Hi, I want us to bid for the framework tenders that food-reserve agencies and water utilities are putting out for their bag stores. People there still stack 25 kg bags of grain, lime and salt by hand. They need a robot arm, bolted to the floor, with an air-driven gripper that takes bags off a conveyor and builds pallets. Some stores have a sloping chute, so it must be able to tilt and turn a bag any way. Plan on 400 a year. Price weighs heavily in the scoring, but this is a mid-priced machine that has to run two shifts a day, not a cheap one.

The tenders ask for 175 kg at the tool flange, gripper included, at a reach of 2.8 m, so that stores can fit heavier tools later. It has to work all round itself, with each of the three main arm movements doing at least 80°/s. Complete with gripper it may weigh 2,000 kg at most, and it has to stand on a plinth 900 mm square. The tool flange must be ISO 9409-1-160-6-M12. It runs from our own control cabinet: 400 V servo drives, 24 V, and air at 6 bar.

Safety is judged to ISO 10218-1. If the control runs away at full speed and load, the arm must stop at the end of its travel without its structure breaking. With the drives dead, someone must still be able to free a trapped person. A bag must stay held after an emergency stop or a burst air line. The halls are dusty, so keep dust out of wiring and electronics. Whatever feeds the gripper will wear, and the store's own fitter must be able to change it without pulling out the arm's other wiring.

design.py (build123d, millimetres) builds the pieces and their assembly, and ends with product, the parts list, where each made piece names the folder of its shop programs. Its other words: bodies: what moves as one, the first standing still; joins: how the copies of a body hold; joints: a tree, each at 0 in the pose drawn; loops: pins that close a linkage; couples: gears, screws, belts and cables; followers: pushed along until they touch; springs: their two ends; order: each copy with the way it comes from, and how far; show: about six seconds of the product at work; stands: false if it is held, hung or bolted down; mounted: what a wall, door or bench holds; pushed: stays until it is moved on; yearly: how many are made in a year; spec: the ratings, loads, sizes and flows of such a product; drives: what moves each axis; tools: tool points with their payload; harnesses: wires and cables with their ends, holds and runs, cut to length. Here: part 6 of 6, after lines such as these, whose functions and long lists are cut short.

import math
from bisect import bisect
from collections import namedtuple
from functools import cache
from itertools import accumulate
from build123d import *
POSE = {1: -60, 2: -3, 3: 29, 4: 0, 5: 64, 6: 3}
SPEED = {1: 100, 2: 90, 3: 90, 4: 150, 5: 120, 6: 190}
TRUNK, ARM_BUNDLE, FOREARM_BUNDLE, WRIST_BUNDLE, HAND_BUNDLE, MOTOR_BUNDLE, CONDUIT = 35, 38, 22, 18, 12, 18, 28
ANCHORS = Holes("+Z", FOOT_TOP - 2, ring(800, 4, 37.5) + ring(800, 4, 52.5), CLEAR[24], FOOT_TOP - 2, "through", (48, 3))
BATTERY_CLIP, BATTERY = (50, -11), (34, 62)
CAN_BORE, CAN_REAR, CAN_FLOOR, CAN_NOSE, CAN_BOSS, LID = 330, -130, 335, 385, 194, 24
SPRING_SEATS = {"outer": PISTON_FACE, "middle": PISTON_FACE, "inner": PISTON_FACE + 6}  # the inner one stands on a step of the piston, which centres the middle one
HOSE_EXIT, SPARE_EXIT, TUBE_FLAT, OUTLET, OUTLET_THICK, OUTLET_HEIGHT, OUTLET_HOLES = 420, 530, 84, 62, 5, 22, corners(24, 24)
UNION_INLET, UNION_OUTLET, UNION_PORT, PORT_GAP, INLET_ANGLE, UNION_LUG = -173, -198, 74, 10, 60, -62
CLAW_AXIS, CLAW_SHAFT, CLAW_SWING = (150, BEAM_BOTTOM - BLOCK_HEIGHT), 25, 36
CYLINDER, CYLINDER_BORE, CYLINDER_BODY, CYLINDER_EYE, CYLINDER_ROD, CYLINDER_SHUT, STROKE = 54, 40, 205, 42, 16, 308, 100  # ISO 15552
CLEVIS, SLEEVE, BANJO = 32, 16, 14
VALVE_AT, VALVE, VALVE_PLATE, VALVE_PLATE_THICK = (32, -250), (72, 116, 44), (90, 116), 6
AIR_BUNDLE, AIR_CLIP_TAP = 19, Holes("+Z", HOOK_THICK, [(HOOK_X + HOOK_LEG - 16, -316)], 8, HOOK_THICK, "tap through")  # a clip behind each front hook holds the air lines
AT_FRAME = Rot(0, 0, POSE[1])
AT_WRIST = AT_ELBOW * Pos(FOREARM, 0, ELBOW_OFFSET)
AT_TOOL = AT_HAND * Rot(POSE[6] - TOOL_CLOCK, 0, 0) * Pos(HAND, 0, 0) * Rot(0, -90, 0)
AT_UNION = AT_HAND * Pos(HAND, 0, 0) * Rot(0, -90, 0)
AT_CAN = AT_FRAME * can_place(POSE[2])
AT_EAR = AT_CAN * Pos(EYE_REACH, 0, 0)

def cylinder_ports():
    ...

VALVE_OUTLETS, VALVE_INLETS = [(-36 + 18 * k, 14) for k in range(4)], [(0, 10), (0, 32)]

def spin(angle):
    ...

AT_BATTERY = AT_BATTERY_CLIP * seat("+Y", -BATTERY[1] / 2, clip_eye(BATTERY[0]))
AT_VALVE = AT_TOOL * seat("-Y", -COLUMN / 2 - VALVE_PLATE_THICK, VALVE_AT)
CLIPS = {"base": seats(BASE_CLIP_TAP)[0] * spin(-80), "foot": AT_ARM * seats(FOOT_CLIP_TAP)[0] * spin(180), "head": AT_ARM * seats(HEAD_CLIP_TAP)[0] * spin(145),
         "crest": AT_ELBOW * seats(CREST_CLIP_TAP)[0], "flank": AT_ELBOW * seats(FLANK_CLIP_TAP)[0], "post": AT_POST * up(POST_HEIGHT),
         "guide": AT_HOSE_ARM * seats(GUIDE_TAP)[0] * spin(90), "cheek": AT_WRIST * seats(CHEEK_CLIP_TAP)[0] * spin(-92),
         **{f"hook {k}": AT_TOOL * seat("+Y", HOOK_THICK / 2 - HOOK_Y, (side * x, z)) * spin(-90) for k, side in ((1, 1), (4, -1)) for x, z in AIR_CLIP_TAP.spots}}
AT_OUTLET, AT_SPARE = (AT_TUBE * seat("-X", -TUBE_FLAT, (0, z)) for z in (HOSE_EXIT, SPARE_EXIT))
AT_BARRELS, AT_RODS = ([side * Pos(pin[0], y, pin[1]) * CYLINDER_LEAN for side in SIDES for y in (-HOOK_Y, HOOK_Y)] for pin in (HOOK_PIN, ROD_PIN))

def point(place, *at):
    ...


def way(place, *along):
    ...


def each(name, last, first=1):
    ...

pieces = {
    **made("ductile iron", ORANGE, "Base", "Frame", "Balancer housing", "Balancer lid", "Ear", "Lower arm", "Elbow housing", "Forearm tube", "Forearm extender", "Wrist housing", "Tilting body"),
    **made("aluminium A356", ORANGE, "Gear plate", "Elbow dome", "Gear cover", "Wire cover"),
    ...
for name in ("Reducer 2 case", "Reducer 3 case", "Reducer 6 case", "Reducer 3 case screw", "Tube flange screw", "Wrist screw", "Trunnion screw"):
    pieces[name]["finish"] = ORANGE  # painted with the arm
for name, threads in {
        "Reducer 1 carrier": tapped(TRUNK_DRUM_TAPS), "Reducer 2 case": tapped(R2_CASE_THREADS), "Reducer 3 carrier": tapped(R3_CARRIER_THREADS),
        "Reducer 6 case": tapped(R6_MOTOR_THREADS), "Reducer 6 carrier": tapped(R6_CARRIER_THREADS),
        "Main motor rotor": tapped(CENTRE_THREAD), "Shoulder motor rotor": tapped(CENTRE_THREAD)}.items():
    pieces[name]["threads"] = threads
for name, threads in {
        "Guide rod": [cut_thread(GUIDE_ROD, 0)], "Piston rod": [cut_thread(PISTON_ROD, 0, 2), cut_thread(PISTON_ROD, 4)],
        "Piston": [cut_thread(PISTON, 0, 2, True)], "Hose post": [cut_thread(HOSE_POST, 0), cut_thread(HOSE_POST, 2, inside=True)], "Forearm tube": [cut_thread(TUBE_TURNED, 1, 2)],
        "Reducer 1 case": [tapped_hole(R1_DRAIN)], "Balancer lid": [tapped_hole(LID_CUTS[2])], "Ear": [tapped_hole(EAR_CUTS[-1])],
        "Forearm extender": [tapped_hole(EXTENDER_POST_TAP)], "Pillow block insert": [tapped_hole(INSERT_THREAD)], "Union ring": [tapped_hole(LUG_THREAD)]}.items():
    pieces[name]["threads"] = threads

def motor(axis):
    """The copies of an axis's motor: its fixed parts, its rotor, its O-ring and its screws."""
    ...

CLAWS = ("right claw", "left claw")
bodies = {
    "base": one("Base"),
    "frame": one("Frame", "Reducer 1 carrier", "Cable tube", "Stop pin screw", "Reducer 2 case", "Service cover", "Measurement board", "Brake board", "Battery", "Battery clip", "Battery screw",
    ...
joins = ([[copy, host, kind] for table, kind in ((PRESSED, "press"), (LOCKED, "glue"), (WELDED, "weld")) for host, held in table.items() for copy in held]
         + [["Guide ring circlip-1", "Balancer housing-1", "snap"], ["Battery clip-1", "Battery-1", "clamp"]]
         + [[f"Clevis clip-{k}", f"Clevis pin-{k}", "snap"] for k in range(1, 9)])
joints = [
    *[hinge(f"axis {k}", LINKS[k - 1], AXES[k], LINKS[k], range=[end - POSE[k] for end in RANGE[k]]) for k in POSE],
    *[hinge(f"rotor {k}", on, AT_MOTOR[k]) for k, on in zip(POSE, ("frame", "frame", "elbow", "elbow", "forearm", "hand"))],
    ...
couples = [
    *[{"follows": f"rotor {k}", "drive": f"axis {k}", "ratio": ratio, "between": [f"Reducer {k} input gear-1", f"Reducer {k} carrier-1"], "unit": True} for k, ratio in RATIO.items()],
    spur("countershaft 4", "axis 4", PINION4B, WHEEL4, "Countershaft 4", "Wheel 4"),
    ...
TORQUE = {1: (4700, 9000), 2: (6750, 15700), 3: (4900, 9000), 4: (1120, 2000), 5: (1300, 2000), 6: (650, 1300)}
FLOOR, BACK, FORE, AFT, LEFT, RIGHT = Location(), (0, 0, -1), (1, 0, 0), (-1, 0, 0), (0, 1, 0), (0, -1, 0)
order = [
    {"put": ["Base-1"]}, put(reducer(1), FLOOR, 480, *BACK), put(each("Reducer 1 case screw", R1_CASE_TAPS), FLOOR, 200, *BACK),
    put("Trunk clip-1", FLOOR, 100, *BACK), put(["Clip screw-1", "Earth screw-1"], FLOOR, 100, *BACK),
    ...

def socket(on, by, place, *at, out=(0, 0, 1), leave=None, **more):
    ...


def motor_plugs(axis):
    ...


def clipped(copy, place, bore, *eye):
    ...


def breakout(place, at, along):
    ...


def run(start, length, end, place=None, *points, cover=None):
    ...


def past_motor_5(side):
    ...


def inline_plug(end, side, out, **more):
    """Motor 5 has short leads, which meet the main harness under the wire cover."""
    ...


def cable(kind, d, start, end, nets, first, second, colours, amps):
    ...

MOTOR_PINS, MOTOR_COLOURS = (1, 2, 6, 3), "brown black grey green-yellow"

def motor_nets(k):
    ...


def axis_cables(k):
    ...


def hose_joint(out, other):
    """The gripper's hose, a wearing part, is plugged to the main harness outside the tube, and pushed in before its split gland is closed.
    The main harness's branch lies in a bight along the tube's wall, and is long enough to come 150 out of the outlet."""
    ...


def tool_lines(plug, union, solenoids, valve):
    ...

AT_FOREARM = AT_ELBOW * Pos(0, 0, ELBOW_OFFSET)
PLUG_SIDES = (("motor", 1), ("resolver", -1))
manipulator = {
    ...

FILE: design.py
    "cables": [
        *[one_cable for k in POSE for one_cable in axis_cables(k)],
        cable("3x0.75 robot cable", 6, "power", "brakes", ["+24V_BRAKE", "0V_BRAKE", "+24V_HAND"], (25, 26, 27), (1, 9, 8), "red blue white", 4.5),
        cable("4x0.25 screened robot cable", 5.2, "signal", "bus", ["+24V", "GND", "BUS_A", "BUS_B"], range(1, 5), range(1, 5), "white brown green yellow", 0.3),
        *tool_lines("tool", "air", "tool plug", "air union")],
    "wires": [["PE", "power.PE", "earth.1", "6 mm2 green-yellow 600 V"],
              *[[net, f"jacket 6.{pin}", f"motor 6.{pin}", f"0.75 mm2 {colour} flex 600 V", 0 if net == "PE" else 6.3] for net, pin, colour in zip(motor_nets(6), MOTOR_PINS, MOTOR_COLOURS.split())]]}


def union_plugs(copy, place, level):
    return {name: socket(copy, by, place, UNION_PORT, side * PORT_GAP, level, out=FORE, fitted_in_place=True) for name, by, side in (("slip rings", "M12 4", -1), ("air way", "fitting", 1))}


tool_hose = {
    "name": "Tool hose", "after": "Clip screw-7", "cables": tool_lines("tool plug", "air union", "slip rings", "air way"),
    "ends": {**hose_joint(AFT, "Manipulator"), **union_plugs("Union ring-1", AT_UNION * spin(INLET_ANGLE), UNION_INLET)},
    "holds": {"tube": {"by": "Hose grommet-1", "after": "Hose grommet-1", "at": point(AT_OUTLET, 0, 0, OUTLET_HEIGHT / 2), "along": way(AT_OUTLET)},
              **{name: clipped(f"Hose clip-{k}", CLIPS[name], CONDUIT) for k, name in enumerate(("post", "guide"), 1)},
              "cuff": breakout(AT_UNION * spin(INLET_ANGLE), (175, 4, -160), (-1, -0.1, -0.5))},
    "runs": [
        run("tool plug", 170, "tube"), run("air union", 185, "tube"),
        run("tube", 540, "post", AT_FOREARM, (450, -160, 40), (540, -125, 170), (630, -55, 255), cover="conduit 21"),
        # The bow over the wrist is the slack for axis 5.
        run("post", 1130, "guide", AT_WRIST, (-560, 65, 268), (-410, 125, 258), (-290, 170, 245), (-175, 205, 170), (-50, 226, 65), (100, 236, -30), cover="conduit 21"),
        run("guide", 170, "cuff", cover="conduit 21"), run("cuff", 66, "slip rings"), run("cuff", 104, "air way")]}
valve_feed = {
    "name": "Valve feed", "after": "Clip screw-7", "cables": tool_lines("slip rings", "air way", "solenoids", "valve"),
    "ends": {**union_plugs("Union shaft-1", AT_TOOL, UNION_OUTLET),
             **{name: socket("Valve-1", by, AT_VALVE, u, -VALVE[1] / 2 - 10, w, out=RIGHT) for name, by, (u, w) in zip(("valve", "solenoids"), ("fitting", "M12 4"), VALVE_INLETS)}},
    "holds": {"upper": breakout(AT_TOOL, (135, -10, -275), (-0.4, -0.1, -1)), "lower": breakout(AT_TOOL, (105, -25, -345), (-0.5, -0.4, -1))},
    "runs": [run("slip rings", 105, "upper"), run("air way", 128, "upper"), run("upper", 78, "lower", cover="ties"), run("lower", 165, "valve", AT_TOOL, (60, -60, -378)),
             run("lower", 160, "solenoids", AT_TOOL, (60, -75, -395))]}


def motor_lead(end, side):
    ends = {end: motor_plugs(5)[f"{end} 5"], f"{end} lead": inline_plug(end, side, AFT, mates=f"Manipulator.{end} 5")}
    cables = [{**whole, "from": f"{end} lead", "to": end, "cores": [[net, pin, pin, *rest] for net, far, pin, *rest in whole["cores"]]} for whole in axis_cables(5) if whole["to"] == f"{end} 5"]
    return {"name": f"Lead of {end} 5", "after": "Gear cover screw-1", "ends": ends, "cables": cables,
            "runs": [run(end, 370, f"{end} lead", AT_WRIST, (-400, -25, 35 * side), *past_motor_5(side)[1:3])]}


def air_lines(claw, side, reach, sway):
    """Four hoses, tied together, run from the valve to a clip behind the front hook. From there they follow the frame to the upper and lower ports of the claw's two cylinders."""
    ways = {(0, 0): (200, [(285, -172, -308), (340, -165, -330)]), (0, 1): (494, [(305, -160, -305), (345, -60, -326), (351, 100, -336)]),
            (1, 0): (345, [(285, -175, -335), (330, -155, -450)]), (1, 1): (570, [(290, -160, -335), (335, -85, -450), (348, 60, -508)])}
    cylinders = (1, 2) if side > 0 else (4, 3)
    ends, runs = {}, [run("bunch", reach, "hook", cover="ties")]
    for (port, rear), (length, points) in ways.items():
        k, level = cylinders[rear], ("upper", "lower")[port]
        inward = 1 if k % 2 else -1
        ends[f"valve {k} {level}"] = socket("Valve-1", "fitting", AT_VALVE, side * (VALVE[0] / 2 + 10), *VALVE_OUTLETS[3 - 2 * port - rear], out=(side, 0, 0))
        ends[f"cylinder {k} {level}"] = socket(f"Cylinder barrel-{k}", "fitting", AT_BARRELS[k - 1], (CYLINDER + BANJO) / 2 + 2, inward * BANJO / 2, cylinder_ports()[port], out=(0, inward, 0))
        runs += [run(f"valve {k} {level}", (68 if port == rear else 61) + round(6 * sway), "bunch"), run("hook", length, f"cylinder {k} {level}", AT_TOOL, *[(side * x, y, z) for x, y, z in points])]
    return {"name": f"Air lines, {claw}", "ends": ends, "runs": runs,
            "holds": {"bunch": breakout(AT_VALVE, (side * 106, -9, 14 + 22 * sway), (side, 0, sway)),
                      "hook": clipped(f"Air line clip-{CLAWS.index(claw) + 1}", CLIPS[f"hook {cylinders[0]}"], AIR_BUNDLE)},
            "cables": [{"kind": "blue PU hose 8x6", "d": 8, "from": name, "to": name.replace("valve", "cylinder")} for name in ends if name.startswith("valve")]}

harnesses = [
    manipulator, tool_hose, valve_feed, *[motor_lead(end, side) for end, side in PLUG_SIDES], air_lines(CLAWS[0], 1, 148, 0.8), air_lines(CLAWS[1], -1, 208, 0.1),
    {"name": "Battery lead", "after": "Connector plate screw-1", "runs": [run("battery", 200, "board", AT_FRAME, (215, 200, 425), (255, 175, 415), cover="twisted")],
     "ends": {"battery": socket("Battery-1", "lead", AT_BATTERY, 0, 0, BATTERY[1]), "board": {"board": "Measurement board-1", "ref": "J5"}},
     "wires": [["VBAT", "battery.1", "board.1", "AWG22 red", 0.05], ["GND", "battery.2", "board.2", "AWG22 black", 0.05]]}]

product = {
    "name": "Six-axis handling robot, 175 kg at 2.8 m, with bag gripper",
    "yearly": 400,
    "pieces": pieces, "bodies": bodies, "joins": joins, "joints": joints, "couples": couples, "order": order, "harnesses": harnesses,
    "loops": [{"between": ["balancer rod", "lower arm"], "at": point(AT_EAR), "axis": way(AT_EAR, *LEFT)},
              *[{"between": [f"rod {k}", CLAWS[k > 2]], "at": point(at), "axis": way(at, *LEFT)} for k, at in enumerate(AT_RODS, 1)]],
    "followers": [{"joint": "stop pin", "between": ["Stop pin-1", "Base-1"], "pushed": True}],
    "springs": [{"copy": f"{name.title()} spring-1", "from": ["balancer", point(AT_CAN, CAN_FLOOR, 0, 0)], "to": ["balancer rod", point(AT_EAR, at, 0, 0)]} for name, at in SPRING_SEATS.items()],
    "drives": [*[{"joint": f"axis {k}", "by": [motor(k)[0][2], motor(k)[1]], "rated": TORQUE[k][0], "peak": TORQUE[k][1], "speed": SPEED[k], "brake": True} for k in POSE],
               # Two cylinders of 750 N at 6 bar push each claw, on a lever of 135 to 160, and their stroke ends its swing; one is named
               *[{"joint": claw, "by": [f"Cylinder barrel-{k}", f"Cylinder rod-{k}"], "rated": 170, "peak": 200, "speed": 150} for claw, k in zip(CLAWS, (1, 3))]],
    "tools": [{"on": "Tool flange-1", "at": point(AT_TOOL), "payload_kg": 175}],  # the rating includes the gripper that is drawn
    "show": [
        {"move": {claw: CLAW_SWING for claw in CLAWS}, "seconds": 0.5},
        {"move": {"axis 2": -6, "axis 3": -14, "axis 5": 20}, "seconds": 0.8},
        {"move": {"axis 1": 85, "axis 6": 90}, "seconds": 1.3},
        {"move": {"axis 2": 32, "axis 3": -31, "axis 5": -1}, "seconds": 1},
        {"move": {claw: 0 for claw in CLAWS}, "seconds": 0.5},
        {"move": {"axis 1": 45, "axis 2": 0, "axis 3": -25, "axis 4": 40, "axis 5": -10, "axis 6": 45}, "seconds": 1.1},
        {"move": {f"axis {k}": 0 for k in POSE}, "seconds": 1.1}],
    "stands": False, "mounted": ["Base-1"] + each("Anchor bolt", ANCHORS),
    "spec": {"grams": 1725000 + 75000, "volts": 400},
}
